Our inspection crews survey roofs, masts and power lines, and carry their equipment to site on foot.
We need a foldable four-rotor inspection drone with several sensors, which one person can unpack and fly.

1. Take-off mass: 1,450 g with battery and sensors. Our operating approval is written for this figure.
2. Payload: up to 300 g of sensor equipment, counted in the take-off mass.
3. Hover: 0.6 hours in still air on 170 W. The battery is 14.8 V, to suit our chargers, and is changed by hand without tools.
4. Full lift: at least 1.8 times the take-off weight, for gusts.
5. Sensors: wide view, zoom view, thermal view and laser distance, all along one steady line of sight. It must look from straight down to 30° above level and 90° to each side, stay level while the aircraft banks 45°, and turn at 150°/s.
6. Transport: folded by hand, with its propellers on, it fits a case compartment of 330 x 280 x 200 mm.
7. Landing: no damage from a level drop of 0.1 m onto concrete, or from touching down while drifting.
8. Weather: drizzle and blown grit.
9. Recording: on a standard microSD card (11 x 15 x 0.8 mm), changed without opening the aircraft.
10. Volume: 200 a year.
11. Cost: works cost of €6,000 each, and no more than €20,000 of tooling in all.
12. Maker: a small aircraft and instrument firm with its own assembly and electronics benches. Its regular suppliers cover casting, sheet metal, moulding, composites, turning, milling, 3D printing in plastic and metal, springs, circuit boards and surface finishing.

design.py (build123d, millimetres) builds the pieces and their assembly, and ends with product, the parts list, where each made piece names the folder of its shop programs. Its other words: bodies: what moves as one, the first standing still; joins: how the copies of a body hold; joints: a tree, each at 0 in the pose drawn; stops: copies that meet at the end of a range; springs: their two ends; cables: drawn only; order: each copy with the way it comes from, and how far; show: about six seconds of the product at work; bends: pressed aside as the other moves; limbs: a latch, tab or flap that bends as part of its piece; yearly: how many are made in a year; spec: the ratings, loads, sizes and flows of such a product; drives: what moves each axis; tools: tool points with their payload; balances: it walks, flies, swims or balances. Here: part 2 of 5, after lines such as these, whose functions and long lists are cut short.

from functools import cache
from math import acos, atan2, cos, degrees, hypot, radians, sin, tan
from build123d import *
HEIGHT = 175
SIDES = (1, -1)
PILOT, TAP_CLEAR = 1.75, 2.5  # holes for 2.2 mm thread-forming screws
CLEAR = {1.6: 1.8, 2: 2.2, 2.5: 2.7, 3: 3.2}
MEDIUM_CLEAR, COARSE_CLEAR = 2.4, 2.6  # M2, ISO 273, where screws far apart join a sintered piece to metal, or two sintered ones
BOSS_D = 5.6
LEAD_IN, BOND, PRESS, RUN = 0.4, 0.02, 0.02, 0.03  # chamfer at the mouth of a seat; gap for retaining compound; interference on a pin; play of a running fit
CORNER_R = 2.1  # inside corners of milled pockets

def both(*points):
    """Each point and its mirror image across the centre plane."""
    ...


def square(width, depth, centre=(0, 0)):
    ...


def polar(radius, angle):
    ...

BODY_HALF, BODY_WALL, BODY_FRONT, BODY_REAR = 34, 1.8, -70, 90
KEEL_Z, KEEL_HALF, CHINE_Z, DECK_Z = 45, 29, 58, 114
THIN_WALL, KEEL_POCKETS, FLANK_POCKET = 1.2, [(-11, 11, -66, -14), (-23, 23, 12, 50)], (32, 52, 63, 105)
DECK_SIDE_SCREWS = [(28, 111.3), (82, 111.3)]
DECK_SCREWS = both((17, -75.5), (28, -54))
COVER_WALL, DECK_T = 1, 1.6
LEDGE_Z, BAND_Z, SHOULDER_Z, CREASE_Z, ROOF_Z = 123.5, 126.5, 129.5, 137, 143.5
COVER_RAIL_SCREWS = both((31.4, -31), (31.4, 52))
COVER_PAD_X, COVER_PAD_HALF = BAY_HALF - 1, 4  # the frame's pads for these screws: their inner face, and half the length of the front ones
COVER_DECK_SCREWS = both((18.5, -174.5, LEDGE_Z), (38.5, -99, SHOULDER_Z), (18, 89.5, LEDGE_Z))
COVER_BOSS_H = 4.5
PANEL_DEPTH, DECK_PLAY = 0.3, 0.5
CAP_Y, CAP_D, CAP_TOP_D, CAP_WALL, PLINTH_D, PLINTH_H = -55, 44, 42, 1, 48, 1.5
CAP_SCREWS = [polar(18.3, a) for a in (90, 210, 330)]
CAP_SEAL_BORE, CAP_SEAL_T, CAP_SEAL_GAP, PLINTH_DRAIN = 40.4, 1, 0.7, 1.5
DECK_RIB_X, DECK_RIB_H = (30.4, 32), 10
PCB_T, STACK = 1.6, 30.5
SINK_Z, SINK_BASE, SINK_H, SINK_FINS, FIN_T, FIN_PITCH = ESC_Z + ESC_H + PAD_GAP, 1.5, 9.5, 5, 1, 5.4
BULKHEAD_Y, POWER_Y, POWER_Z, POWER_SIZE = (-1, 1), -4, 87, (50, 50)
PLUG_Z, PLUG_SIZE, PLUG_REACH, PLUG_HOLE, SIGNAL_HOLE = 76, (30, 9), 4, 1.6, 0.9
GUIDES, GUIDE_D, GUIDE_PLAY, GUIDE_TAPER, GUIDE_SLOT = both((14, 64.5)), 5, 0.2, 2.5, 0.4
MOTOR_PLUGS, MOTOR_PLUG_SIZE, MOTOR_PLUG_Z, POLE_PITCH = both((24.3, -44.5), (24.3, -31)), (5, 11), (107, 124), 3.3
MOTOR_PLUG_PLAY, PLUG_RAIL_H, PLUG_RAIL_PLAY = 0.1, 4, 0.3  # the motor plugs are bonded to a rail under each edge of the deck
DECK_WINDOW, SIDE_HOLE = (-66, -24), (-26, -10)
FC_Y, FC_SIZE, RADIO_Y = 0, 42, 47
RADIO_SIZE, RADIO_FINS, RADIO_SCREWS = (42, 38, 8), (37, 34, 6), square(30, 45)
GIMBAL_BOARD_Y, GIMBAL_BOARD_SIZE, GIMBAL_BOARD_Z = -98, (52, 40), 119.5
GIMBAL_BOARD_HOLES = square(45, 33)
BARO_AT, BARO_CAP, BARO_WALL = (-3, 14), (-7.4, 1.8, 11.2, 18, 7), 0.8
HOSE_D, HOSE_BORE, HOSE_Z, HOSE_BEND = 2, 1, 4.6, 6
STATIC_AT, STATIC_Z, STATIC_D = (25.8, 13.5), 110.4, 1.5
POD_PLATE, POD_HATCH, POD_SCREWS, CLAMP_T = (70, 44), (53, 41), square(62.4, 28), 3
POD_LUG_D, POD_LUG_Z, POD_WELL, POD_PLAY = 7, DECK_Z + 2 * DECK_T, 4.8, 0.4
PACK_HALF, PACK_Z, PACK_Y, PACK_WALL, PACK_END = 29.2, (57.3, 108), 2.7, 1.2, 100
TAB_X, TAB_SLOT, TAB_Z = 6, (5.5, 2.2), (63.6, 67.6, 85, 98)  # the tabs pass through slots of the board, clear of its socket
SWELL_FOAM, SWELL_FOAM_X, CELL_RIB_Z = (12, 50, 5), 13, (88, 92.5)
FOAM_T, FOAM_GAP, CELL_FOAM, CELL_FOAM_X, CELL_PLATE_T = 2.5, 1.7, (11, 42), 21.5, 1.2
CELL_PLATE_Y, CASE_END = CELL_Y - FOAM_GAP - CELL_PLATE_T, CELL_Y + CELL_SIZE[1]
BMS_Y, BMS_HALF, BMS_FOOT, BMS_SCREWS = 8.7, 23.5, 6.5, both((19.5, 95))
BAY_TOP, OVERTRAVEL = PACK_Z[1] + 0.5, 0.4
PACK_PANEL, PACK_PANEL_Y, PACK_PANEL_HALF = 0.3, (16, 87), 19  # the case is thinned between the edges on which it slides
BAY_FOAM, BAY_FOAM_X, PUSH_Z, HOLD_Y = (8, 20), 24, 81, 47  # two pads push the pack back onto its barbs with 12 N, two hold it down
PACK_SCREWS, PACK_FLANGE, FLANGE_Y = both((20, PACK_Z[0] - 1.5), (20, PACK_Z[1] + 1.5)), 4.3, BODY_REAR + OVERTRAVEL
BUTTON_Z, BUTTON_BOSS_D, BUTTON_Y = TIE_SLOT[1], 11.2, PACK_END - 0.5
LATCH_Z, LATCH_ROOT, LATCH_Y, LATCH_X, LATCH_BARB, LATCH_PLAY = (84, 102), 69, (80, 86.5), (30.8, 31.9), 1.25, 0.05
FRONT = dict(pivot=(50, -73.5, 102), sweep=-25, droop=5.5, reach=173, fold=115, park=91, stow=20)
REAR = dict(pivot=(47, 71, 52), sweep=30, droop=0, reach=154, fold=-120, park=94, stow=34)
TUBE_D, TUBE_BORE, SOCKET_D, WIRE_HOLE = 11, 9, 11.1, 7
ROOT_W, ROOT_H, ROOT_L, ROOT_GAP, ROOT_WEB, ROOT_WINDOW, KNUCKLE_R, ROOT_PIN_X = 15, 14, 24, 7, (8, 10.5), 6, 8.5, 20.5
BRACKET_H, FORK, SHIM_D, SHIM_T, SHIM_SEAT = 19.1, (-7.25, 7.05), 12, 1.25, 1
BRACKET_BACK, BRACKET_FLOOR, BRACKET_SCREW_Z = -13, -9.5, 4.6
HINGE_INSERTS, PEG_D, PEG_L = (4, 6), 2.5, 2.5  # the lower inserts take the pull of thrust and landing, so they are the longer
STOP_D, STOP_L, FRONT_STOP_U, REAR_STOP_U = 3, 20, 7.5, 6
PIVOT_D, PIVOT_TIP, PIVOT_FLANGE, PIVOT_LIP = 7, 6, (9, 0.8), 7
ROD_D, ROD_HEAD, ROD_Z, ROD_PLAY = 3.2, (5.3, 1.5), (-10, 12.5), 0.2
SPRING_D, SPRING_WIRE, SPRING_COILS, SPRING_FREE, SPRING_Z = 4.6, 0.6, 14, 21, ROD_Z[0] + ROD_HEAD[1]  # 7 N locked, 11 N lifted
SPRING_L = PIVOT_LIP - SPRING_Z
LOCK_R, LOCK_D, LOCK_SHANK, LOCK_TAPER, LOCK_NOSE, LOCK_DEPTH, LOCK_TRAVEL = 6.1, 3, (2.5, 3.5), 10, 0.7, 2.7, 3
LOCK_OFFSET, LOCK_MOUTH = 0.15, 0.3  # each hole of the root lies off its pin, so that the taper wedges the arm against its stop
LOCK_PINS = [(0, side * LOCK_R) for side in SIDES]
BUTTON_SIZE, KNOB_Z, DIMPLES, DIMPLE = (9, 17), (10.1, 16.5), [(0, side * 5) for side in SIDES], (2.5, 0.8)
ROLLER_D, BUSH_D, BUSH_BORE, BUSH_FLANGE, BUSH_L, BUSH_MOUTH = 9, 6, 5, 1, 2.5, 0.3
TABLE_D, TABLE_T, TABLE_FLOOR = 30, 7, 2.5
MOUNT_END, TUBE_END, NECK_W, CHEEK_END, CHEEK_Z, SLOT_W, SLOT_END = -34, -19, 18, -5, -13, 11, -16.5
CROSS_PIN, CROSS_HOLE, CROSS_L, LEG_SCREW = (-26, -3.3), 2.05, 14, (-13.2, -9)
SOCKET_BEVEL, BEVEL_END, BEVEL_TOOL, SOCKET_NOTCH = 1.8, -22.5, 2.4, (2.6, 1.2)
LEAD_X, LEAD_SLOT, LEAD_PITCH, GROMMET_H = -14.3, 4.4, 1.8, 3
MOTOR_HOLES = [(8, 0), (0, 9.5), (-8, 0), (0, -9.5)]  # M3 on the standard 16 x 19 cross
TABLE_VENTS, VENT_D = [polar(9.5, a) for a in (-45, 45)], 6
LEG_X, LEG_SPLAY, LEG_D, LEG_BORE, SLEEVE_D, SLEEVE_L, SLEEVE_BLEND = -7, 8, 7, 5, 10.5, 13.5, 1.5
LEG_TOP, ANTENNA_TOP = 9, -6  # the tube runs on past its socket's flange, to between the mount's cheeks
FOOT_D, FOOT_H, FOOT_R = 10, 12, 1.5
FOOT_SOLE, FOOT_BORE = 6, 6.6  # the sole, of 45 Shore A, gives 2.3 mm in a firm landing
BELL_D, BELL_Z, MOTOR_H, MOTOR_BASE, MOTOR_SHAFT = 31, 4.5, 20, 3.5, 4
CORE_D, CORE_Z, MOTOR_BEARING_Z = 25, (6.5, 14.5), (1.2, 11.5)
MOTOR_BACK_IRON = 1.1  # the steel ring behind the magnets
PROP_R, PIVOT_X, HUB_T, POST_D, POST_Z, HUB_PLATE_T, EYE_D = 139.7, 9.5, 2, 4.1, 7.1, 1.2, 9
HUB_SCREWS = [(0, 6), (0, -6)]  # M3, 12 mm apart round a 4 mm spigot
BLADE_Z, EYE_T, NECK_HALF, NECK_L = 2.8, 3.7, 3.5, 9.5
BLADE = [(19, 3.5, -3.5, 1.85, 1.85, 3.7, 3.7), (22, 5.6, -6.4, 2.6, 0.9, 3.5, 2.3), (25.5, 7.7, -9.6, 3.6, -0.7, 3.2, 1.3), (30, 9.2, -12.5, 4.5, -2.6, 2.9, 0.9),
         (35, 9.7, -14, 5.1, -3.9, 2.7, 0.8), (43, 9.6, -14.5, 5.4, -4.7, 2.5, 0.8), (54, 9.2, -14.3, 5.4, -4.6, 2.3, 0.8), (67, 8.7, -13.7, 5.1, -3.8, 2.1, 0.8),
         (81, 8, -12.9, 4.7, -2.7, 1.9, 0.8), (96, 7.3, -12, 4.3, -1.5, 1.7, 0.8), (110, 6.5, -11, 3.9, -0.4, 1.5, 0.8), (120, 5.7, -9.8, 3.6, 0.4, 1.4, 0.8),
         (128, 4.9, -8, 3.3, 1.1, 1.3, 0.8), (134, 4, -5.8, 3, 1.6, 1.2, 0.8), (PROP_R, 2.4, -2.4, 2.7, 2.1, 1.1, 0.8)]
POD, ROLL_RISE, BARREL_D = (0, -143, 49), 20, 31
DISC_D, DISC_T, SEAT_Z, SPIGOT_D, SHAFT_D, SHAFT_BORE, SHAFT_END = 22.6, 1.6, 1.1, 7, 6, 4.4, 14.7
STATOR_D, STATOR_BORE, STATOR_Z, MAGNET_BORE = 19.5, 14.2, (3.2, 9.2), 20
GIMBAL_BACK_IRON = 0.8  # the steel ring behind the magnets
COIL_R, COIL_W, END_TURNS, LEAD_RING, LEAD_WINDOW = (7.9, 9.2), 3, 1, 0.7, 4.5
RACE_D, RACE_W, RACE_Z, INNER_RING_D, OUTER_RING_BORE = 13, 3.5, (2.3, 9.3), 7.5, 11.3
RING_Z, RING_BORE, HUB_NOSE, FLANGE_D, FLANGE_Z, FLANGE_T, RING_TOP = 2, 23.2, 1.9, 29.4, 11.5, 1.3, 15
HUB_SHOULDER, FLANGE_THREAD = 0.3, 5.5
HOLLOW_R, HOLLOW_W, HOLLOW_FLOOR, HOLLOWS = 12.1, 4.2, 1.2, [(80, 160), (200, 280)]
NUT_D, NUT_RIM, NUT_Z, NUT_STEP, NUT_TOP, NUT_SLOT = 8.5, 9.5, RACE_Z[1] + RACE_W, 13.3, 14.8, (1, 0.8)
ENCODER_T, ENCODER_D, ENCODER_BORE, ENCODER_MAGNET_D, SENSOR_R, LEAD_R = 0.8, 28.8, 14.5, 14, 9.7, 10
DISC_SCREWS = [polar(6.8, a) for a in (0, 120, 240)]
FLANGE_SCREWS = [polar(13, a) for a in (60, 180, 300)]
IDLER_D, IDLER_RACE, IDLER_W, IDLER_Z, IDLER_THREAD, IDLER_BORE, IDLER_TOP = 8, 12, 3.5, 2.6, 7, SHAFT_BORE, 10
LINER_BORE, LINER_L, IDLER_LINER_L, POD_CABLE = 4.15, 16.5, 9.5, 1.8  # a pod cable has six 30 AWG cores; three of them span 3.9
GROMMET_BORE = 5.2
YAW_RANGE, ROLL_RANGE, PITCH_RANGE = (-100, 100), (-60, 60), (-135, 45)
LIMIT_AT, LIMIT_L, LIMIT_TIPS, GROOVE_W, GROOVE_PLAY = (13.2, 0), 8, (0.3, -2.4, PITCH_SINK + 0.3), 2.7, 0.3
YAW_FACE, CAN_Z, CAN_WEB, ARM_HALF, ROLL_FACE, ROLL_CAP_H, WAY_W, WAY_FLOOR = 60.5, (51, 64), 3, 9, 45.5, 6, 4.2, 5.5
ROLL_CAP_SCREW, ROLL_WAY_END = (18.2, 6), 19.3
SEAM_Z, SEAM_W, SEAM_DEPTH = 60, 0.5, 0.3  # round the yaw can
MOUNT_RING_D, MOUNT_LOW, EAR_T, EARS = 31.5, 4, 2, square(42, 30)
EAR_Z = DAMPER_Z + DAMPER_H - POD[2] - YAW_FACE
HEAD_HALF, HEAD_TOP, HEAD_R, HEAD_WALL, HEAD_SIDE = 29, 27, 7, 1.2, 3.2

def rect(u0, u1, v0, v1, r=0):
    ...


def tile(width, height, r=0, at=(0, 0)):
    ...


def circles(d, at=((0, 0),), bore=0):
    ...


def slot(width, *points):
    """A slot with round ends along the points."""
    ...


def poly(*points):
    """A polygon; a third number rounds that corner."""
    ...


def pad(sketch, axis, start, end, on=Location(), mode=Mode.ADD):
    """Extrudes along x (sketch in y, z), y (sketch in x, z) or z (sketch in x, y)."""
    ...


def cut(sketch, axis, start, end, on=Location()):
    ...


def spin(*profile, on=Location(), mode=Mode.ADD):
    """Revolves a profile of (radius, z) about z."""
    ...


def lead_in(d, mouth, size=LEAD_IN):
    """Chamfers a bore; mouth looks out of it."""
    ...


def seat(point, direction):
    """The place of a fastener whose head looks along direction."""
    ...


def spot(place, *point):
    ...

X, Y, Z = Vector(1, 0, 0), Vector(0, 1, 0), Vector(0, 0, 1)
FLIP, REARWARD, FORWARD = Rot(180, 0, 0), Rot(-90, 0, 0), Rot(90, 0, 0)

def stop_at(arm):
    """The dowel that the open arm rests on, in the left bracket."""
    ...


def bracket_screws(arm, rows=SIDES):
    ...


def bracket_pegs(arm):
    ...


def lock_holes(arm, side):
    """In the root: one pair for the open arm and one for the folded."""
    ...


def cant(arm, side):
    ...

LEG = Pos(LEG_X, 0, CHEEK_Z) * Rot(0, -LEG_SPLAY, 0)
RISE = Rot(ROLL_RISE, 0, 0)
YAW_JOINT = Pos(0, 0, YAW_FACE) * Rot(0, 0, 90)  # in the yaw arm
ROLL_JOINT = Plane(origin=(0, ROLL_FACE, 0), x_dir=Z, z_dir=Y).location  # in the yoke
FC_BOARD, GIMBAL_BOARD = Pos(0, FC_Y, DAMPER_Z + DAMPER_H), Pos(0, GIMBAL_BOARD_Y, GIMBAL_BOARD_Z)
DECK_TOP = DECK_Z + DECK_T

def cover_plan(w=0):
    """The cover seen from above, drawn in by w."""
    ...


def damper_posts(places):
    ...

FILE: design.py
@cache
def make_pod_plate():
    with BuildPart() as plate:
        pad(tile(*POD_PLATE, 3), "z", DECK_Z, DECK_TOP)
        cut(circles(MOUNT_RING_D + 4), "z", DECK_Z, DECK_TOP)
        damper_posts(EARS)
        pad(circles(POD_LUG_D, POD_SCREWS), "z", DECK_TOP, POD_LUG_Z)
        cut(circles(POD_WELL, POD_SCREWS), "z", DECK_Z, DECK_TOP)
        cut(circles(COARSE_CLEAR, POD_SCREWS), "z", DECK_TOP, POD_LUG_Z)
    return plate.part


@cache
def make_cable_clamp():
    """Holds the pod's four cables on the rear edge of the gimbal mount."""
    with BuildPart() as clamp:
        pad(slot(7, *EARS[2:]), "z", 0, CLAMP_T)
        cut(circles(CLEAR[3], EARS[2:]), "z", 0, CLAMP_T)
        cut(rect(-2 * POD_CABLE - 0.2, 2 * POD_CABLE + 0.2, 0, 2 * EARS[2][1]), "z", 0, POD_CABLE - 0.2)
    return clamp.part


@cache
def make_deck():
    inner = BODY_HALF - BODY_WALL - 0.1
    dampers, radio, pod = square(STACK, STACK, (0, FC_Y)), [(x, RADIO_Y + y) for x, y in RADIO_SCREWS], Pos(0, POD[1], 0)
    posts = [(x, GIMBAL_BOARD_Y + y) for x, y in GIMBAL_BOARD_HOLES]
    with BuildPart() as deck:
        pad(cover_plan(COVER_WALL + DECK_PLAY), "z", DECK_Z, DECK_TOP)
        # Hatch through which the pod comes out, with a rebate for its plate
        pad(tile(POD_PLATE[0] + 6, POD_PLATE[1] + 6, 4), "z", DECK_TOP, DECK_TOP + DECK_T, pod)
        cut(tile(*POD_HATCH, 4), "z", DECK_TOP, DECK_TOP + DECK_T, pod)
        pad(circles(POD_LUG_D + 3, POD_SCREWS), "z", DECK_TOP, POD_LUG_Z + DECK_T, pod)
        pad(circles(6.5, POD_SCREWS), "z", POD_LUG_Z, POD_LUG_Z + 5, pod)
        for side in SIDES:
            pad(poly((-166, DECK_TOP), (-166, DECK_TOP + 3), (-120, DECK_TOP + DECK_RIB_H), (-75, DECK_TOP + DECK_RIB_H), (-58, DECK_TOP)),
                "x", side * DECK_RIB_X[0], side * DECK_RIB_X[1])
            pad(tile(*BAY_FOAM, 0, (side * BAY_FOAM_X, HOLD_Y)), "z", PACK_Z[1] + FOAM_GAP, DECK_Z)
            for y, z in DECK_SIDE_SCREWS:
                pad(rect(y - 3.5, y + 3.5, BAY_TOP, DECK_Z), "x", side * (inner - 5.5), side * inner)
                cut(circles(PILOT, [(y, z)]), "x", side * (inner - 5.5), side * inner)
        cut(tile(POD_PLATE[0] + 2 * POD_PLAY, POD_PLATE[1] + 2 * POD_PLAY, 3 + POD_PLAY), "z", DECK_Z, DECK_TOP + POD_PLAY, pod)
        cut(circles(POD_LUG_D + 2 * POD_PLAY, POD_SCREWS), "z", DECK_TOP, POD_LUG_Z, pod)
        cut(circles(3, POD_SCREWS), "z", POD_LUG_Z, POD_LUG_Z + 4.2, pod)
        damper_posts(dampers)
        pad(circles(BOSS_D, radio), "z", DECK_Z - 4, DECK_Z)
        cut(circles(PILOT, radio), "z", DECK_Z - 4, DECK_TOP)
        pad(circles(BOSS_D, posts), "z", DECK_TOP, GIMBAL_BOARD_Z)
        cut(circles(PILOT, posts), "z", DECK_Z + 0.4, GIMBAL_BOARD_Z)
        for x, y, z in COVER_DECK_SCREWS:
            pad(circles(BOSS_D - 0.2, [(x, y)]), "z", DECK_TOP, z - COVER_BOSS_H)
            cut(circles(3, [(x, y)]), "z", z - COVER_BOSS_H - 4.2, z - COVER_BOSS_H)
        for x, y in COVER_RAIL_SCREWS:
            cut(tile(5.6, 6, 0, (x, y)), "z", DECK_Z, DECK_TOP)
        cut(circles(TAP_CLEAR, DECK_SCREWS), "z", DECK_Z, DECK_TOP)
        # A rail under each edge carries the motor plugs and bridges the notch for the cover's screw; it passes round the frame's pad
        rail_x, rail_z = MOTOR_PLUGS[0][0] + MOTOR_PLUG_SIZE[0] / 2 + MOTOR_PLUG_PLAY, DECK_Z - PLUG_RAIL_H
        rail_front, pad_y, pad_half = DECK_SCREWS[2][1] + BOSS_D / 2 + DECK_PLAY, COVER_RAIL_SCREWS[0][1], COVER_PAD_HALF + DECK_PLAY
        for side in SIDES:
            pad(rect(side * rail_x, side * (inner - PLUG_RAIL_PLAY), rail_front, POWER_Y), "z", rail_z, DECK_Z)
            cut(rect(side * (COVER_PAD_X - PLUG_RAIL_PLAY), side * inner, pad_y - pad_half, pad_y + pad_half), "z", rail_z, DECK_Z)
        # Window for air and cables, with a notch for each motor plug; the opening over the battery is shut by the radio
        reach = MOTOR_PLUGS[0][0] - MOTOR_PLUG_SIZE[0] / 2
        cut(rect(-reach, reach, *DECK_WINDOW, 1), "z", DECK_Z, DECK_TOP)
        cut(rect(-9, 9, DECK_WINDOW[1] - 5, POWER_Y - 7, 3), "z", DECK_Z, DECK_TOP)
        cut(tile(5, 7, 2, SIDE_HOLE), "z", rail_z, DECK_TOP)
        cut(circles(HOSE_D + 0.6, both(STATIC_AT)), "z", DECK_Z, DECK_TOP)
        for at in MOTOR_PLUGS:
            cut(tile(MOTOR_PLUG_SIZE[0] + 2 * MOTOR_PLUG_PLAY, MOTOR_PLUG_SIZE[1] + 2 * MOTOR_PLUG_PLAY, 0, at), "z", DECK_Z, DECK_TOP)
        cut(rect(-19, 19, RADIO_Y - 15, RADIO_Y + 15, 4), "z", DECK_Z, DECK_TOP)
        for y0, y1, half in ((-113, -83, 18), (-8, 9, 22), (12, 21, 10), (74, 85, 22)):
            cut(rect(-half, half, y0, y1, 3), "z", DECK_Z + DECK_T / 2 + 0.1, DECK_TOP)
        for side in SIDES:  # the blocks over the foam pads are hollow
            cut(tile(BAY_FOAM[0] - 2.4, BAY_FOAM[1] - 2.4, 1, (side * BAY_FOAM_X, HOLD_Y)), "z", PACK_Z[1] + FOAM_GAP + THIN_WALL, DECK_TOP)
    return deck.part


@cache
def make_antenna_cap():
    h = HEIGHT - ROOF_Z
    with BuildPart() as cap:
        spin((CAP_D / 2, 0), (CAP_TOP_D / 2, h, 2.5), (0, h), (0, h - CAP_WALL), (CAP_TOP_D / 2 - CAP_WALL, h - CAP_WALL, 1.3), (CAP_D / 2 - CAP_WALL, 0))
        pad(circles(BOSS_D, CAP_SCREWS), "z", 0, 7)
        pad(teeth(3, hypot(*CAP_SCREWS[0]), CAP_TOP_D / 2, BOSS_D), "z", 0, 7, Rot(0, 0, 90))
        # A foot presses the gasket, until the three bosses stand on the cover
        pad(circles(CAP_D - CAP_WALL, bore=CAP_SEAL_BORE - 0.3), "z", 0, CAP_SEAL_GAP + CAP_WALL)
        cut(circles(CAP_D + 1, bore=CAP_SEAL_BORE - 0.3), "z", 0, CAP_SEAL_GAP)
        cut(circles(PILOT, CAP_SCREWS), "z", 0, 7)
    return cap.part


def make_cap_gasket():
    return ring(CAP_D, CAP_SEAL_BORE, CAP_SEAL_T)


@cache
def make_barometer_cap():
    """Sealed onto the flight controller round its barometer; a hose is bonded into each end."""
    (x0, x1, y0, y1, top), socket = BARO_CAP, [(STATIC_AT[1], HOSE_Z)]
    with BuildPart() as cap:
        pad(rect(x0, x1, y0, y1, 1), "z", 0, top)
        pad(circles(HOSE_D + 2, socket), "x", x0 - 2, x1 + 2)
        cut(rect(x0 + BARO_WALL, x1 - BARO_WALL, y0 + BARO_WALL, y1 - BARO_WALL, 0.3), "z", 0, top - BARO_WALL)
        cut(circles(HOSE_D + 0.1, socket), "x", x0 - 2, x1 + 2)
    return cap.part


@cache
def make_static_hose(side):
    """From the barometer's cap, down through the deck, into the socket of a static port."""
    (x, y), z = STATIC_AT, FC_BOARD.position.Z + PCB_T + HOSE_Z
    start = (BARO_CAP[1 if side > 0 else 0], y, z)
    with BuildPart() as hose:
        with BuildLine():
            FilletPolyline(start, (side * x, y, z), (side * x, y, STATIC_Z + 1), radius=HOSE_BEND)
        with BuildSketch(Plane(origin=start, z_dir=X)):
            add(circles(HOSE_D, bore=HOSE_BORE))
        sweep()
    return hose.part


@cache
def make_heat_sink():
    holes = square(STACK, STACK)
    with BuildPart() as sink:
        pad(tile(STACK + 7, STACK + 7, 3.5), "z", 0, SINK_BASE)
        for k in range(SINK_FINS):
            pad(tile(FIN_T, STACK + 7, at=((k - SINK_FINS // 2) * FIN_PITCH, 0)), "z", SINK_BASE, SINK_H)
        cut(circles(CLEAR[3], holes), "z", 0, SINK_BASE)
    return sink.part


@cache
def make_battery_case():
    low, high = PACK_Z
    inner = PACK_HALF - PACK_WALL
    with BuildPart() as case:
        pad(rect(-PACK_HALF, PACK_HALF, low, high, 1.5), "y", PACK_Y, CASE_END)
        chamfer(case.faces().sort_by(Axis.Y)[0].edges(), 1)
        for z, way_in in ((low, 1), (high, -1)):
            cut(rect(-PACK_PANEL_HALF, PACK_PANEL_HALF, *PACK_PANEL_Y, 3), "z", z, z + way_in * PACK_PANEL)
        for side in SIDES:
            panel = poly((PACK_PANEL_Y[0], low + 6, 3), (PACK_PANEL_Y[1], low + 6, 3), (PACK_PANEL_Y[1], LATCH_Z[0] - 5, 3), (LATCH_ROOT - 13, LATCH_Z[0] - 5, 3),
                         (LATCH_ROOT - 13, high - 3, 3), (PACK_PANEL_Y[0], high - 3, 3))
            cut(panel, "x", side * (PACK_HALF - PACK_PANEL), side * PACK_HALF)
        # A flange across the whole width, above and below, takes the cap's screws; it is cored out between them
        pad(rect(-PACK_HALF, PACK_HALF, low - PACK_FLANGE, high + PACK_FLANGE, 1.5), "y", FLANGE_Y, CASE_END)
        cut(rect(4 - PACK_SCREWS[0][0], PACK_SCREWS[0][0] - 4, high, high + PACK_FLANGE), "y", FLANGE_Y + PACK_WALL, CASE_END)
        for side in SIDES:
            cut(rect(side * (BUTTON_BOSS_D / 2 + 2), side * (PACK_SCREWS[0][0] - 4), low - PACK_FLANGE, low), "y", FLANGE_Y + PACK_WALL, CASE_END)
        cut(circles(BUTTON_BOSS_D + 1, [(0, BUTTON_Z)]), "y", FLANGE_Y, CASE_END)
        cut(circles(PILOT, PACK_SCREWS), "y", FLANGE_Y + 0.5, CASE_END)
        cut(rect(-inner, inner, low + PACK_WALL, high - PACK_WALL, 0.4), "y", PACK_Y + PACK_WALL, CASE_END)
        cut(tile(PLUG_SIZE[0] + 0.6, PLUG_SIZE[1] + 0.6, 1, (0, PLUG_Z)), "y", PACK_Y, PACK_Y + PACK_WALL)
        pad(circles(GUIDE_D + 2.6, GUIDES), "y", PACK_Y + PACK_WALL, CELL_PLATE_Y)
        # One guide pin finds a round socket, the other a slot, which takes up the error in their distance
        socket, (x, z) = GUIDES
        cut(circles(GUIDE_D + GUIDE_PLAY, [socket]), "y", PACK_Y, CELL_PLATE_Y - 0.9)
        lead_in(GUIDE_D + GUIDE_PLAY, seat((socket[0], PACK_Y, socket[1]), -Y))
        cut(slot(GUIDE_D + GUIDE_PLAY, (x - GUIDE_SLOT / 2, z), (x + GUIDE_SLOT / 2, z)), "y", PACK_Y, CELL_PLATE_Y - 0.9)
        chamfer(case.edges(Select.LAST).group_by(Axis.Y)[0], LEAD_IN)
        pad(circles(BOSS_D + 1, BMS_SCREWS), "y", PACK_Y + PACK_WALL, BMS_FOOT)
        with Locations(*[seat((x, PACK_Y, z), -Y) for x, z in BMS_SCREWS]):
            CounterSinkHole(CLEAR[2] / 2, 2.25, BMS_FOOT - PACK_Y, counter_sink_angle=90)
        for side in SIDES:  # ledges for the cell plate
            pad(poly((side * inner, CELL_PLATE_Y - 3.5), (side * inner, CELL_PLATE_Y), (side * (BMS_HALF + 0.5), CELL_PLATE_Y), (side * (BMS_HALF + 0.5), CELL_PLATE_Y - 1)),
                "z", low + PACK_WALL, high - PACK_WALL)
        # Latch arms: a ramped barb for the frame's window, and a thumb pad behind the frame
        (x0, x1), catch = LATCH_X, LATCH_Y[1] - LATCH_PLAY
        for s in SIDES:
            pad(poly(*[(s * x, y) for x, y in ((PACK_HALF, LATCH_ROOT - 8), (x1, LATCH_ROOT - 3), (x1, LATCH_Y[0]), (x1 + LATCH_BARB, catch - 0.5), (x1 + LATCH_BARB, catch),
                                               (x1, catch), (x1, BODY_REAR + 1.5), (x1 + 1.4, BODY_REAR + 2.5), (x1 + 1.4, PACK_END - 4), (x0 + 0.7, PACK_END - 3), (x0, BODY_REAR),
                                               (x0 - 1.1, LATCH_ROOT), (PACK_HALF, LATCH_ROOT))]), "z", *LATCH_Z)
    return case.part


@cache
def make_cell_plate():
    """Joins cells and board to one core, insulates them from each other, and takes the cells' weight in a knock; the tabs pass through its slots."""
    low, high = PACK_Z[0] + PACK_WALL + 0.2, PACK_Z[1] - PACK_WALL - 0.2
    half = PACK_HALF - PACK_WALL - 0.2
    with BuildPart() as plate:
        pad(rect(-half, half, low, high, 1), "y", CELL_PLATE_Y, CELL_PLATE_Y + CELL_PLATE_T)
        for side in SIDES:
            for first, last in ((TAB_Z[0], TAB_Z[1] + 2), (TAB_Z[2], TAB_Z[2]), (TAB_Z[3], TAB_Z[3])):
                cut(rect(side * (TAB_X - 3.5), side * (TAB_X + 3.5), first - 2, last + 2, 1), "y", CELL_PLATE_Y, CELL_PLATE_Y + CELL_PLATE_T)
        # The board is bonded to three ribs, which also stiffen the plate
        for side in SIDES:
            pad(rect(side * (BMS_HALF - 4), side * (BMS_HALF - 1), low + 10, CELL_RIB_Z[1]), "y", BMS_Y + PCB_T, CELL_PLATE_Y)
        pad(rect(1 - BMS_HALF, BMS_HALF - 1, *CELL_RIB_Z), "y", BMS_Y + PCB_T, CELL_PLATE_Y)
    return plate.part


@cache
def make_battery_cap():
    low, high = PACK_Z
    half, skirt = PACK_HALF + 2.8, PACK_FLANGE + 0.2
    with BuildPart() as cap:
        pad(rect(-half, half, low - skirt - 1, high + skirt + 1, 3), "y", FLANGE_Y, PACK_END)
        chamfer(cap.faces().sort_by(Axis.Y)[-1].edges(), 1.5)
        # Pockets for the case's flange and the cells' pads, and a notch for the power button's boss
        cut(rect(-PACK_HALF - 0.2, PACK_HALF + 0.2, low - skirt, high + skirt, 1.7), "y", FLANGE_Y, CASE_END)
        cut(rect(PACK_WALL - PACK_HALF, PACK_HALF - PACK_WALL, low + PACK_WALL, high - PACK_WALL, 0.4), "y", CASE_END, CASE_END + FOAM_GAP)
        cut(circles(BUTTON_BOSS_D + 1, [(0, BUTTON_Z)]), "y", FLANGE_Y, PACK_END)
        cut(circles(TAP_CLEAR, PACK_SCREWS), "y", CASE_END, PACK_END)
        cut(circles(4.6, PACK_SCREWS), "y", CASE_END + DECK_T, PACK_END)
        for side in SIDES:  # room for the latch arms
            cut(rect(side * PACK_HALF, side * half, LATCH_Z[0] - 0.5, LATCH_Z[1] + 0.5), "y", FLANGE_Y, PACK_END)
        for k in range(4):  # grip grooves
            cut(slot(1.6, (-18, 68 + 4 * k), (18, 68 + 4 * k)), "y", PACK_END - 0.5, PACK_END)
    return cap.part


# ---------------------------------------------------------------- arms


@cache
def make_bracket(front, side):
    arm, top = FRONT if front else REAR, BRACKET_H / 2
    with BuildPart() as bracket:
        if front:
            pad(poly((BRACKET_BACK, -14.2), (5.5, -14.2, 3), (10.5, 0, 12), (6, 12, 7), (BRACKET_BACK, 12)), "z", -top, top)
            cut(rect(-11.7, 20, *FORK, CORNER_R), "x", -ROOT_W / 2, 12)
            cut(rect(-11.7, 9.5, *FORK, CORNER_R), "x", BRACKET_FLOOR, 12)
            cut(rect(-20, 20, *FORK), "x", 0.8, 12)
            cut(circles(BUSH_D), "x", BRACKET_BACK, BRACKET_FLOOR)
        else:
            pad(poly((BRACKET_BACK, -21), (-7.5, -21, 1), (10, -4, 12), (10, 8, 8), (-6, 18.5, 3), (BRACKET_BACK, 18.5)), "z", -top, top)
            cut(rect(-25, 25, *FORK), "x", -ROOT_W / 2, 12)
            cut(rect(-18.5, 25, *FORK, CORNER_R), "x", BRACKET_FLOOR, 12)
            cut(rect(BRACKET_BACK - 5, -7.6, -9, 9, CORNER_R + 1), "z", -top, top)
        cut(circles(CLEAR[2.5], bracket_screws(arm)), "x", BRACKET_BACK, BRACKET_FLOOR)
        cut(circles(PEG_D, bracket_pegs(arm)), "x", BRACKET_BACK, BRACKET_FLOOR)
        cut(circles(STOP_D - PRESS, [stop_at(arm)]), "z", -top, top)
        # Seats of the pivot sleeve and guides of the lock pins
        cut(circles(PIVOT_TIP), "z", 0, top)
        cut(circles(PIVOT_D), "z", -top, 0)
        lead_in(PIVOT_D, Pos(0, 0, -top) * FLIP)
        cut(circles(LOCK_D, LOCK_PINS), "z", 0, top)
        for x, y in LOCK_PINS:
            lead_in(LOCK_D, Pos(x, y, top), LOCK_MOUTH)
        if side < 0:
            mirror(about=Plane.YZ, mode=Mode.REPLACE)
    return bracket.part


def make_front_left_bracket():
    return make_bracket(True, 1)


def make_front_right_bracket():
    return make_bracket(True, -1)


def make_rear_left_bracket():
    return make_bracket(False, 1)


def make_rear_right_bracket():
    return make_bracket(False, -1)


@cache
def root_outline():
    with BuildSketch() as outline:
        Circle(KNUCKLE_R)
        add(poly((0, -ROOT_W / 2), (ROOT_L, -ROOT_W / 2, 1.2), (ROOT_L, ROOT_W / 2, 1.2), (0, ROOT_W / 2)))
        fillet(outline.vertices().filter_by_position(Axis.X, 1, KNUCKLE_R), 4.2)
    return outline.sketch


def root_pin(arm, side):
    """The middle of the cross pin, which lies along y there; its slant sets the rotor's cant."""
    return Rot(cant(arm, side), 0, 0) * Pos(ROOT_PIN_X, 0, CROSS_PIN[1])

@cache
def make_arm_root(front, side):
    arm, top = FRONT if front else REAR, ROOT_H / 2
    with BuildPart() as root:
        pad(root_outline(), "z", -top, top)
        chamfer(root.faces().sort_by(Axis.Z)[-1].edges() + root.faces().sort_by(Axis.Z)[0].edges(), LEAD_IN)
        cut(rect(-ROOT_W, ROOT_WEB[0], -ROOT_GAP / 2, ROOT_GAP / 2, CORNER_R), "y", -KNUCKLE_R, KNUCKLE_R)
        cut(rect(ROOT_WEB[1], ROOT_WEB[1] + ROOT_WINDOW, -ROOT_GAP / 2, ROOT_GAP / 2, CORNER_R), "y", -KNUCKLE_R, KNUCKLE_R)
        cut(circles(SOCKET_D), "x", ROOT_WEB[1], ROOT_L)
        lead_in(SOCKET_D, seat((ROOT_L, 0, 0), X))
        # Cross pin, wire hole, pivot bore, washer seat and lock holes
        cut(circles(CROSS_HOLE), "y", -ROOT_W, ROOT_W, root_pin(arm, side))
        cut(circles(BUSH_D), "x", 0, ROOT_L)
        cut(circles(PIVOT_D), "z", -top, top)
        cut(circles(SHIM_D), "z", -top, SHIM_SEAT - top)
        lead_in(PIVOT_D, Pos(0, 0, SHIM_SEAT - top) * FLIP, LOCK_MOUTH)
        cut(circles(LOCK_D, lock_holes(arm, side)), "z", 0, top)
        for x, y in lock_holes(arm, side):
            lead_in(LOCK_D, Pos(x, y, top), LOCK_MOUTH)
    return root.part


def make_front_left_arm_root():
    return make_arm_root(True, 1)


def make_front_right_arm_root():
    return make_arm_root(True, -1)


def make_rear_left_arm_root():
    return make_arm_root(False, 1)


def make_rear_right_arm_root():
    return make_arm_root(False, -1)


def sleeve_outside():
    """From the tip to the flange: a seat in the upper cheek, the greased journal, and a seat in the lower cheek."""
    tip, journal, seat_r, top = (PIVOT_TIP + PRESS) / 2, (PIVOT_D - RUN) / 2, (PIVOT_D + PRESS) / 2, BRACKET_H / 2
    return [(tip - 0.3, top), (tip, top - 0.5), (tip, ROOT_H / 2), (journal, ROOT_H / 2 - 0.5), (journal, FORK[0]), (seat_r, FORK[0] - 0.3), (seat_r, -top),
            (PIVOT_FLANGE[0] / 2, -top), (PIVOT_FLANGE[0] / 2, -top - PIVOT_FLANGE[1])]


@cache
def make_pivot_sleeve():
    rod, spring, head = ((d + ROD_PLAY) / 2 for d in (ROD_D, SPRING_D, ROD_HEAD[0]))
    outside, stop = sleeve_outside(), SPRING_Z + LOCK_TRAVEL
    with BuildPart() as sleeve:
        spin(*outside, (head, outside[-1][1]), (head, stop), (spring, stop), (spring, PIVOT_LIP), (rod, PIVOT_LIP), (rod, outside[0][1]))
    return sleeve.part


@cache
def make_lock_rod():
    (low, top), r = ROD_Z, ROD_D / 2
    with BuildPart() as rod:
        spin((0, low), (ROD_HEAD[0] / 2, low), (ROD_HEAD[0] / 2, SPRING_Z), (r, SPRING_Z), (r, top - 0.2), (r - 0.2, top), (0, top))
        cut(circles(2), "z", top - 5.5, top)
        cut(tile(ROD_HEAD[0] + 1, 1), "z", low, low + 0.6)
    return rod.part


def lock_pin_outside():
    """From the tip up. The nose draws the arm home over its last 12 degrees; the taper, too slim to be pushed back, bears on the edge of the root's hole."""
    r, slope, tip = (LOCK_D - RUN) / 2, tan(radians(LOCK_TAPER)), ROOT_H / 2 - LOCK_DEPTH
    edge_r, edge_z = LOCK_D / 2 - LOCK_OFFSET, ROOT_H / 2 - LOCK_MOUTH
    small = edge_r - (edge_z - tip - LOCK_NOSE) * slope
    return [(small - LOCK_NOSE, tip), (small, tip + LOCK_NOSE), (r, edge_z + (r - edge_r) / slope), (r, KNOB_Z[0])]


@cache
def make_lock_pin():
    outside, shank, top = lock_pin_outside(), (LOCK_SHANK[0] + PRESS) / 2, KNOB_Z[0] + LOCK_SHANK[1]
    with BuildPart() as pin:
        spin((0, outside[0][1]), *outside, (shank, KNOB_Z[0]), (shank, top - 0.3), (shank - 0.2, top), (0, top))
    return pin.part


@cache
def make_lock_button():
    """Lifted by finger and thumb to free the arm."""
    (width, length), (low, top) = BUTTON_SIZE, KNOB_Z
    with BuildPart() as button:
        with BuildSketch(Plane.XY.offset(low)):
            SlotOverall(length, width, rotation=90)
        extrude(amount=top - low)
        cut(circles(ROD_D + 0.1), "z", low, ROD_Z[1])
        cut(circles(LOCK_SHANK[0], LOCK_PINS), "z", low, low + LOCK_SHANK[1] + 1)
        cut(circles(DIMPLE[0], DIMPLES), "z", top - DIMPLE[1], top)
        with Locations((0, 0, top)):
            CounterSinkHole(CLEAR[2] / 2, 2.25, counter_sink_angle=90)
    return button.part


@cache
def ring(d, bore, height):
    with BuildPart() as part:
        pad(circles(d, bore=bore), "z", 0, height)
    return part.part


def make_lock_spring():
    return ring(SPRING_D, SPRING_D - 2 * SPRING_WIRE, SPRING_L)


@cache
def make_wire_roller():
    r, bore, length = ROLLER_D / 2, (PIVOT_D + 0.1) / 2, ROOT_GAP - 0.2
    with BuildPart() as roller:
        spin((bore, 0), (r, 0), (r, length - 0.2), (r - 0.2, length), (bore + 0.3, length), (bore, length - 0.3))
    return roller.part


@cache
def make_wire_bush():
    """Pressed into the front bracket's wire hole; its collar lies in the frame's."""
    r, bore, wall = (BUSH_D + 3 * PRESS) / 2, BUSH_BORE / 2, BRACKET_FLOOR - BRACKET_BACK
    with BuildPart() as bush:
        spin((bore, -3), (WIRE_HOLE / 2 - 0.15, -3), (WIRE_HOLE / 2 - 0.15, 0), (r, 0), (r, wall), (bore + BUSH_MOUTH, wall), (bore, wall - BUSH_MOUTH))
    return bush.part


@cache
def make_tube_bush():
    """Lines the wire hole at the bottom of a tube socket; the tube's end holds its flange."""
    r, bore, rim = BUSH_D / 2 - 0.03, BUSH_BORE / 2, TUBE_D / 2 - 0.1
    with BuildPart() as bush:
        spin((bore, -BUSH_FLANGE), (rim, -BUSH_FLANGE), (rim, 0), (r, 0), (r, BUSH_L), (bore + BUSH_MOUTH, BUSH_L), (bore, BUSH_L - BUSH_MOUTH))
    return bush.part


def lead_slot(width, x=0):
    return slot(width, (x, -LEAD_PITCH), (x, LEAD_PITCH))


@cache
def make_lead_grommet():
    with BuildPart() as grommet:
        pad(lead_slot(LEAD_SLOT - 0.05), "z", -GROMMET_H, 0)
        pad(lead_slot(LEAD_SLOT + 0.8), "z", 0, 0.5)
        cut(lead_slot(2.4), "z", -GROMMET_H, 0.5)
    return grommet.part


def make_hinge_washer():
    """Pressed into the root's underside, so that it goes into the fork with the arm."""
    return ring(SHIM_D + 3 * PRESS, PIVOT_D + 0.8, SHIM_T)


@cache
def make_arm_tube(reach):
    """Drawn from the motor mount's origin. Its two parallel cross holes clock the mount to the root."""
    with BuildPart() as tube:
        pad(circles(TUBE_D, bore=TUBE_BORE), "x", ROOT_WEB[1] + BUSH_FLANGE - reach, TUBE_END - BUSH_FLANGE)
        cut(circles(CROSS_HOLE, [CROSS_PIN, (ROOT_PIN_X - reach, CROSS_PIN[1])]), "y", -TUBE_D, TUBE_D)
    return tube.part


@cache
def make_motor_mount():
    half, neck, top = ROOT_W / 2, NECK_W / 2, ROOT_H / 2
    floor, room = TABLE_T - TABLE_FLOOR, TABLE_D / 2 - 1.6
    with BuildPart() as mount:
        pad(circles(TABLE_D), "z", 0, TABLE_T)
        pad(poly((MOUNT_END, -half), (TUBE_END - 1.5, -half), (TUBE_END, -neck), (CHEEK_END, -neck), (CHEEK_END, neck), (TUBE_END, neck), (TUBE_END - 1.5, half), (MOUNT_END, half)), "z", -top, top)
        pad(rect(TUBE_END, CHEEK_END, -neck, neck), "z", CHEEK_Z, -top)
        # Slot for the leg socket, and room for the heads of the motor screws
        cut(rect(SLOT_END, 0, -SLOT_W / 2, SLOT_W / 2, CORNER_R + 0.4), "z", CHEEK_Z, floor)
        cut(poly((-4, -room, 2.5), (room, -room, room - 0.1), (room, room, room - 0.1), (-4, room, 2.5)), "z", 0, floor)
        cut(circles(CLEAR[3], MOTOR_HOLES), "z", floor, TABLE_T)
        cut(circles(WIRE_HOLE), "z", floor, TABLE_T)
        cut(circles(VENT_D, TABLE_VENTS), "z", floor, TABLE_T)
        cut(lead_slot(LEAD_SLOT, LEAD_X), "z", floor, TABLE_T)
        # Tube socket with its cross pin
        cut(circles(SOCKET_D), "x", MOUNT_END, TUBE_END)
        lead_in(SOCKET_D, seat((MOUNT_END, 0, 0), -X))
        cut(circles(BUSH_D), "x", TUBE_END, SLOT_END + 1)
        cut(circles(CROSS_HOLE, [CROSS_PIN]), "y", -half, half)
        for side in SIDES:  # bevel along the socket's top edge, and a notch in its lower edge
            spin((0, 0), (BEVEL_TOOL, 0), (0, -BEVEL_TOOL), on=Pos(BEVEL_END, side * (half - SOCKET_BEVEL + BEVEL_TOOL), top), mode=Mode.SUBTRACT)
            cut(poly((side * (half - SOCKET_BEVEL), top), (side * half, top), (side * half, top - SOCKET_BEVEL)), "x", MOUNT_END, BEVEL_END)
            cut(slot(SOCKET_NOTCH[0], (CROSS_PIN[0], -top - 1), (CROSS_PIN[0], 0.5 - top)), "y", side * (half - SOCKET_NOTCH[1]), side * half)
        # Side windows and the leg's cross screw
        cut(rect(-14, -8, -4.5, -0.1, CORNER_R), "y", -neck, neck)
        cut(circles(4, [LEG_SCREW]), "y", neck - 2, neck)
        cut(circles(CLEAR[2], [LEG_SCREW]), "y", 0, neck)
        cut(circles(2, [LEG_SCREW]), "y", -neck, 0)
    return mount.part


@cache
def make_leg_socket():
    half = SLOT_W / 2 - 0.1
    with BuildPart() as socket:
        r = SLEEVE_D / 2  # the sleeve flares into the flange
        spin((0, -SLEEVE_L), (r, -SLEEVE_L), (r, -4.5, 6), (r + SLEEVE_BLEND, -1.5), (r + SLEEVE_BLEND, 2), (0, 2), on=LEG)
        split(bisect_by=Plane.XY.offset(CHEEK_Z), keep=Keep.BOTTOM)
        pad(poly((-21.5, CHEEK_Z), (-21.5, CHEEK_Z - 5, 6), (-16.5, CHEEK_Z - 12, 3), (-9, CHEEK_Z - 12), (-9, CHEEK_Z)), "y", -1.5, 1.5)
        pad(rect(TUBE_END, -1.5, -NECK_W / 2 + 1.5, NECK_W / 2 - 1.5, 2), "z", CHEEK_Z - 1.2, CHEEK_Z)
        pad(rect(SLOT_END + 0.1, -1.5, -half, half, CORNER_R + 0.5), "z", CHEEK_Z, -0.3)
        pad(poly((-2, CHEEK_Z), (0.5, CHEEK_Z), (3, CHEEK_Z + 3), (3, -5, 1), (-2, -5)), "y", -half, half)  # the block under the motor's table
        cut(rect(SLOT_END, -3, -half + 1.3, half - 1.3), "z", -2.4, 0)  # wire room
        cut(circles(LEG_D + 0.1), "z", -SLEEVE_L, LEG_TOP, LEG)
        lead_in(LEG_D + 0.1, LEG * Pos(0, 0, -SLEEVE_L) * FLIP)
        cut(circles(4.4), "z", -SLEEVE_L, LEG_TOP + 3, LEG)
        cut(circles(CLEAR[2], [LEG_SCREW]), "y", -half, half)
    return socket.part


@cache
def make_leg_tube(drop):
    with BuildPart() as tube:
        pad(circles(LEG_D, bore=LEG_BORE), "z", FOOT_SOLE - drop, LEG_TOP)
    return tube.part


@cache
def make_foot():
    with BuildPart() as foot:
        spin((0, 0), (FOOT_D / 2, 0, FOOT_R), (FOOT_D / 2, FOOT_H, 0.6), (FOOT_BORE / 2, FOOT_H), (FOOT_BORE / 2, FOOT_SOLE), (0, FOOT_SOLE))
    return foot.part


# ---------------------------------------------------------------- rotors


def teeth(count, inner, outer, width):
    """Radial bars, for stator teeth, coils and magnets."""
    with BuildSketch() as sketch:
        with PolarLocations((inner + outer) / 2, count):
            Rectangle(outer - inner, width)
    return sketch.sketch


def lamination(d, bore, yoke, tooth, shoe=0.8):
    """Twelve teeth with their shoes on a yoke."""
    with BuildSketch() as sketch:
        add(circles(d, bore=d - 2 * shoe))
        with PolarLocations(d / 2, 12, start_angle=15):
            Rectangle(3, 1.2, mode=Mode.SUBTRACT)
        add(teeth(12, yoke / 2 - 0.5, d / 2 - shoe / 2, tooth))
        add(circles(yoke, bore=bore))
    return sketch.sketch


@cache
def make_motor_stator():
    with BuildPart() as stator:
        pad(circles(17), "z", 0, MOTOR_BASE - 1)
        for x, y in MOTOR_HOLES:
            reach = (10.6 if y else 8.6) / hypot(x, y)
            pad(slot(6, (0, 0), (x * reach, y * reach)), "z", 0, MOTOR_BASE)
        pad(circles(11.5), "z", 0, MOTOR_BEARING_Z[1] + 4)
        pad(lamination(CORE_D, 11, 14.5, 1.8), "z", *CORE_Z)
        cut(circles(8), "z", 0, MOTOR_H)
        cut(circles(9), "z", 0, MOTOR_BEARING_Z[0] + 4)
        cut(circles(9), "z", MOTOR_BEARING_Z[1], MOTOR_H)
        cut(circles(3, MOTOR_HOLES), "z", 0, MOTOR_BASE)
    return stator.part


@cache
def make_motor_winding():
    with BuildPart() as winding:
        pad(teeth(12, 7.5, 11.3, 3.8), "z", CORE_Z[0] - 1.5, CORE_Z[1] + 1.5)
        pad(circles(18, bore=16), "z", CORE_Z[0] - 1.5, CORE_Z[0] - 0.5)
        cut(teeth(12, 7, 12, 1.8), "z", *CORE_Z)
    return winding.part


@cache
def make_motor_bell():
    r, shaft, roof = BELL_D / 2, MOTOR_SHAFT / 2, MOTOR_H - 3
    with BuildPart() as bell:
        spin((0, 0.2), (2.7, 0.2), (2.7, MOTOR_BEARING_Z[0]), (shaft, MOTOR_BEARING_Z[0]), (shaft, MOTOR_BEARING_Z[1] + 4), (2.7, MOTOR_BEARING_Z[1] + 4), (2.7, roof),
             (r - 0.8, roof), (r - 0.8, BELL_Z), (r, BELL_Z), (r, roof - 0.8), (r - 0.2, roof - 0.6), (r, roof - 0.4), (r, MOTOR_H - 0.7), (r - 0.7, MOTOR_H), (shaft, MOTOR_H),
             (shaft, MOTOR_H + 4.5), (0, MOTOR_H + 4.5))
        for k in range(6):
            cut(slot(3.6, polar(11.8, 60 * k + 18), polar(11.8, 60 * k + 42)), "z", roof, MOTOR_H)
        cut(circles(3, HUB_SCREWS), "z", roof, MOTOR_H)
    return bell.part


@cache
def magnet_ring(d, bore, height, width, steel):
    """Fourteen magnets in their steel ring."""
    with BuildPart() as magnets:
        pad(circles(d, bore=d - 2 * steel), "z", 0, height)
        pad(teeth(14, bore / 2, d / 2 - steel + 0.1, width), "z", 0, height)
    return magnets.part


def make_motor_magnets():
    return magnet_ring(BELL_D - 1.6, CORE_D + 0.6, CORE_Z[1] - CORE_Z[0], 4.4, MOTOR_BACK_IRON)


@cache
def make_propeller_hub():
    posts = both((PIVOT_X, 0))
    with BuildPart() as hub:
        with BuildSketch() as outline:
            with Locations(*posts, *HUB_SCREWS):
                Circle(EYE_D / 2)
            Polygon(posts[0], HUB_SCREWS[0], posts[1], HUB_SCREWS[1], align=None)
            for post in posts:
                for screw in HUB_SCREWS:
                    add(slot(EYE_D, post, screw))
        extrude(outline.sketch, HUB_T)
        pad(circles(POST_D, posts), "z", HUB_T, POST_Z)
        cut(circles(2.5, posts), "z", 0, POST_Z)
        cut(circles(CLEAR[3], HUB_SCREWS), "z", 0, HUB_T)
        cut(circles(MOTOR_SHAFT + 0.05), "z", 0, HUB_T)
    return hub.part


@cache
def make_hub_plate():
    with BuildPart() as plate:
        pad(slot(EYE_D, *both((PIVOT_X, 0))), "z", 0, HUB_PLATE_T)
        cut(circles(CLEAR[2.5], both((PIVOT_X, 0))), "z", 0, HUB_PLATE_T)
    return plate.part


def blade_section(station, turn):
    """A flat-bottomed aerofoil with blunt edges; turn is the way it spins."""
    radius, lead, trail, lead_z, trail_z, thick, edge = station

    def skin(side, share):
        crown = (0, 0.8, 1, 0.85, 0.5, 0)
        return [Vector(radius - PIVOT_X, turn * (lead + (trail - lead) * c), lead_z + (trail_z - lead_z) * c + side * (edge / 2 + share * (thick - edge) * h))
                for c, h in zip((0, 0.15, 0.35, 0.55, 0.78, 1), crown)]

    upper, lower = skin(1, 0.85), skin(-1, 0.15)
    steps = [0, 0.15, 0.35, 0.55, 0.78, 1]
    return Wire([Edge.make_spline(upper, parameters=steps), Edge.make_line(upper[-1], lower[-1]),
                 Edge.make_spline(lower[::-1], parameters=[1 - s for s in steps[::-1]]), Edge.make_line(lower[0], upper[0])])


@cache
def make_blade(turn):
    with BuildPart() as blade:
        with BuildSketch():
            Circle(EYE_D / 2)
            Rectangle(NECK_L, 2 * NECK_HALF, align=(Align.MIN, Align.CENTER))
            Circle((POST_D + 0.2) / 2, mode=Mode.SUBTRACT)
        extrude(amount=EYE_T)
        add(Solid.make_loft([blade_section(station, turn) for station in BLADE]))
    return blade.part


def make_clockwise_blade():
    return make_blade(-1)


def make_anticlockwise_blade():
    return make_blade(1)


# ---------------------------------------------------------------- gimbal joint, the same on all three axes


@cache
def make_rotor_hub():
    r = SHAFT_D / 2
    with BuildPart() as hub:
        spin((SHAFT_BORE / 2, -1), (SPIGOT_D / 2 - 0.03, -1), (SPIGOT_D / 2 - 0.03, 0), (DISC_D / 2, 0), (DISC_D / 2, SEAT_Z), (MAGNET_BORE / 2 - 0.03, SEAT_Z),
             (MAGNET_BORE / 2 - 0.03, DISC_T), (r + 0.5, DISC_T), (r + 0.5, RACE_Z[0]), (r, RACE_Z[0]), (r, SHAFT_END - 0.3), (r - 0.3, SHAFT_END), (SHAFT_BORE / 2, SHAFT_END))
        with Locations(*[(x, y, DISC_T) for x, y in DISC_SCREWS]):
            CounterSinkHole(CLEAR[2] / 2, 2.25, counter_sink_angle=90)
    return hub.part


@cache
def make_stator_hub():
    top, r, bore = FLANGE_Z + FLANGE_T, STATOR_BORE / 2 - 0.02, (RACE_D + BOND) / 2
    with BuildPart() as hub:
        spin((RACE_D / 2 - 0.5, HUB_NOSE), (r - 0.2, HUB_NOSE), (r, HUB_NOSE + 0.2), (r, STATOR_Z[1]), (r + HUB_SHOULDER, STATOR_Z[1]), (r + HUB_SHOULDER, FLANGE_Z),
             (FLANGE_D / 2 - 0.04, FLANGE_Z), (FLANGE_D / 2 - 0.04, top), (bore + 0.3, top), (bore, top - 0.3), (bore, RACE_Z[0]), (RACE_D / 2 - 0.5, RACE_Z[0]))
        cut(circles(CLEAR[1.6], FLANGE_SCREWS), "z", FLANGE_Z, top)
        cut(circles(LEAD_WINDOW, [(LEAD_R, 0)]), "z", FLANGE_Z, top)
    return hub.part


def make_bearing_spacer():
    return ring(INNER_RING_D, SHAFT_D + 0.05, RACE_Z[1] - RACE_Z[0] - RACE_W)


def make_preload_spring():
    return ring(RACE_D - 0.2, OUTER_RING_BORE, RACE_Z[1] - RACE_Z[0] - RACE_W)


@cache
def make_shaft_nut():
    """Driven by a two-tang ring key, and tightened once, before the encoder's magnet goes on."""
    r, nose, rim, neck = SHAFT_D / 2, INNER_RING_D / 2, NUT_RIM / 2, NUT_D / 2 - 0.02
    with BuildPart() as nut:
        spin((r, NUT_Z), (nose, NUT_Z), (rim, NUT_Z + 0.25), (rim, NUT_STEP), (neck, NUT_STEP), (neck, NUT_TOP), (r, NUT_TOP))
        cut(tile(NUT_D + 1, NUT_SLOT[0]), "z", NUT_TOP - NUT_SLOT[1], NUT_TOP)
    return nut.part


@cache
def make_gimbal_stator():
    with BuildPart() as stator:
        pad(lamination(STATOR_D, STATOR_BORE, 15.5, 1.2, 0.45), "z", *STATOR_Z)
        pad(teeth(12, *COIL_R, COIL_W), "z", STATOR_Z[0] - END_TURNS, STATOR_Z[1] + END_TURNS)
        pad(circles(2 * COIL_R[1] - 0.2, bore=2 * COIL_R[0] + 0.4), "z", STATOR_Z[1] + END_TURNS, STATOR_Z[1] + END_TURNS + LEAD_RING)
    return stator.part


def make_gimbal_magnets():
    return magnet_ring(DISC_D, MAGNET_BORE, STATOR_Z[1] - SEAT_Z, 3.4, GIMBAL_BACK_IRON)


def make_encoder_magnet():
    return ring(ENCODER_MAGNET_D, NUT_D, NUT_TOP - NUT_STEP)


@cache
def make_encoder_board():
    with BuildPart() as board:
        pad(circles(ENCODER_D, bore=ENCODER_BORE), "z", 0, ENCODER_T)
        cut(circles(CLEAR[1.6], FLANGE_SCREWS), "z", 0, ENCODER_T)
    return board.part


@cache
def make_idler_stub():
    top = IDLER_Z + IDLER_W
    r = (IDLER_D - BOND) / 2
    with BuildPart() as stub:
        spin((IDLER_BORE / 2, -HEAD_SIDE), (IDLER_THREAD / 2 - 0.4, -HEAD_SIDE), (IDLER_THREAD / 2, 0.4 - HEAD_SIDE), (IDLER_THREAD / 2, -1), (IDLER_THREAD / 2 - 0.4, -1),
             (IDLER_THREAD / 2 - 0.4, 0), (r, 0), (r, top), (IDLER_BORE / 2, top))
        cut(tile(IDLER_D, 1.5), "z", top - 1, top)
    return stub.part


def arc_slot(radius, width, start, end):
    with BuildLine(mode=Mode.PRIVATE) as path:
        CenterArc((0, 0), radius, start, end - start)
    with BuildSketch(mode=Mode.PRIVATE) as sketch:
        SlotArc(path.wire(), width)
    return sketch.sketch


def stator_seat(on, low=RING_Z, top=RING_TOP):
    """Bore, hollows, flange seat and screw holes for a joint, in the link that carries its stator."""
    cut(circles(RING_BORE), "z", low, top, on)
    for angles in HOLLOWS:
        cut(arc_slot(HOLLOW_R, HOLLOW_W, *angles), "z", low + HOLLOW_FLOOR, top, on)
    cut(circles(FLANGE_D), "z", FLANGE_Z, top, on)
    lead_in(FLANGE_D, on * Pos(0, 0, top))
    cut(circles(1.6, FLANGE_SCREWS), "z", FLANGE_Z - FLANGE_THREAD, FLANGE_Z, on)
    cut(circles(2, [LIMIT_AT]), "z", low, FLANGE_Z, on)


def rotor_seat(on, depth):
    """Pilot bore and screw holes for a joint, in the link that it turns."""
    cut(circles(SPIGOT_D), "z", -depth, 0, on)
    lead_in(SPIGOT_D, on)
    cut(circles(2, DISC_SCREWS), "z", -depth, 0, on)


def limit_groove(on, tip, top, start, end):
    """The way of a joint's limit screw, between two angles, in the link that turns."""
    inset = degrees((GROOVE_W - 2) / 2 / LIMIT_AT[0]) - 0.1
    cut(arc_slot(LIMIT_AT[0], GROOVE_W, start + inset, end - inset), "z", tip - GROOVE_PLAY, top, on)


def make_shaft_liner():
    return ring(SHAFT_BORE - 0.05, LINER_BORE, LINER_L)


@cache
def make_yaw_grommet():
    """Lines the yaw arm's pilot bore under the shaft, where the three cables turn into the chamber."""
    r, bore = SPIGOT_D / 2 - 0.03, GROMMET_BORE / 2
    with BuildPart() as grommet:
        spin((bore, 1.5), (r, 1.5), (r, 0), (r + 1.3, 0), (r + 1.3, -0.4), (r + 0.1, -0.4), (bore, 0.7))
    return grommet.part


def make_idler_liner():
    return ring(IDLER_BORE - 0.05, LINER_BORE, IDLER_LINER_L)


def cap_lip(on, top=RING_TOP):
    """Four lips that centre a cap in a joint's flange seat."""
    with BuildSketch() as lips:
        add(circles(FLANGE_D - 0.2, bore=FLANGE_D - 2))
        add(circles(5, FLANGE_SCREWS), mode=Mode.SUBTRACT)
        add(rect(0, FLANGE_D, -3, 3), mode=Mode.SUBTRACT)
    pad(lips.sketch, "z", top - 0.9, top, on)


# ---------------------------------------------------------------- gimbal links


@cache
def make_gimbal_mount():
    (x, y), top = EARS[2], EAR_Z + EAR_T
    with BuildPart() as mount:
        pad(circles(MOUNT_RING_D), "z", MOUNT_LOW, EAR_Z)
        pad(tile(2 * y + 8, 2 * x + 8, 4), "z", EAR_Z, top)
        for side in SIDES:
            cut(rect(5 - y, y - 5, side * (MOUNT_RING_D / 2 + 0.75), side * 2 * x, 5.5), "z", EAR_Z, top)
        cut(circles(CLEAR[3], [p[::-1] for p in EARS]), "z", EAR_Z, top)
        stator_seat(Location(), MOUNT_LOW, top)
    return mount.part


def along_roll(s, t):
    """The (y, z) of a point s along the roll axis and t above it."""
    return tuple(spot(RISE, 0, s, t))[1:]


YAW_WAY = [(18.7, CAN_Z[0] + 3.7), (22, CAN_Z[0] + 3.7), (36.6, 47), along_roll(ROLL_FACE + 7.5, 20)]


@cache
def make_yaw_arm():
    low, high = CAN_Z
    near, far, roof = ROLL_FACE + RING_Z, ROLL_FACE + RING_TOP, YAW_FACE - CAN_WEB
    with BuildPart() as arm:
        pad(circles(BARREL_D), "z", low, high)
        pad(circles(BARREL_D), "z", RING_Z, RING_TOP, RISE * ROLL_JOINT)
        pad(poly((10, low), (20.5, low, 4), (*along_roll(near, 28.5), 3), along_roll(near, 11.5), along_roll(far, 11.5), (*along_roll(far, 23), 4), (38.5, 51, 10),
                 (24, roof + 1.5, 8), (10, roof + 1.5)), "x", -ARM_HALF, ARM_HALF)
        cut(circles(BARREL_D + 1, bore=BARREL_D - 2 * SEAM_DEPTH), "z", SEAM_Z, SEAM_Z + SEAM_W)
        # Yaw can: the rotor's well above, the cable chamber below
        cut(circles(RING_BORE + 2), "z", YAW_FACE, high)
        cut(circles(BARREL_D - 4), "z", low, roof)
        cut(circles(BARREL_D - 2.4), "z", low, low + 1)
        rotor_seat(YAW_JOINT, CAN_WEB)
        limit_groove(YAW_JOINT, LIMIT_TIPS[0], high - YAW_FACE, *YAW_RANGE)
        stator_seat(RISE * ROLL_JOINT)
        cut(circles(1.6, [ROLL_CAP_SCREW]), "z", RING_TOP - 5, RING_TOP, RISE * ROLL_JOINT)
        # Cable way from the chamber to the roll barrel
        cut(slot(WAY_W, (0, 10), (0, 17.4)), "z", low, roof)
        cut(slot(WAY_W, *YAW_WAY), "x", -ARM_HALF, 2.5)
        cut(slot(WAY_W, (12, 0), (ROLL_WAY_END, 0)), "z", WAY_FLOOR, RING_TOP, RISE * ROLL_JOINT)
    return arm.part


@cache
def make_yaw_cap():
    with BuildPart() as cap:
        pad(circles(BARREL_D - 2.6), "z", 0, 1)
        pad(slot(WAY_W - 0.2, (0, 10), (0, 17.4)), "z", 0, 1)
    return cap.part


@cache
def make_way_cover():
    with BuildPart() as cover:
        pad(slot(WAY_W - 0.2, *YAW_WAY), "x", -ARM_HALF, 2 - ARM_HALF)
    return cover.part
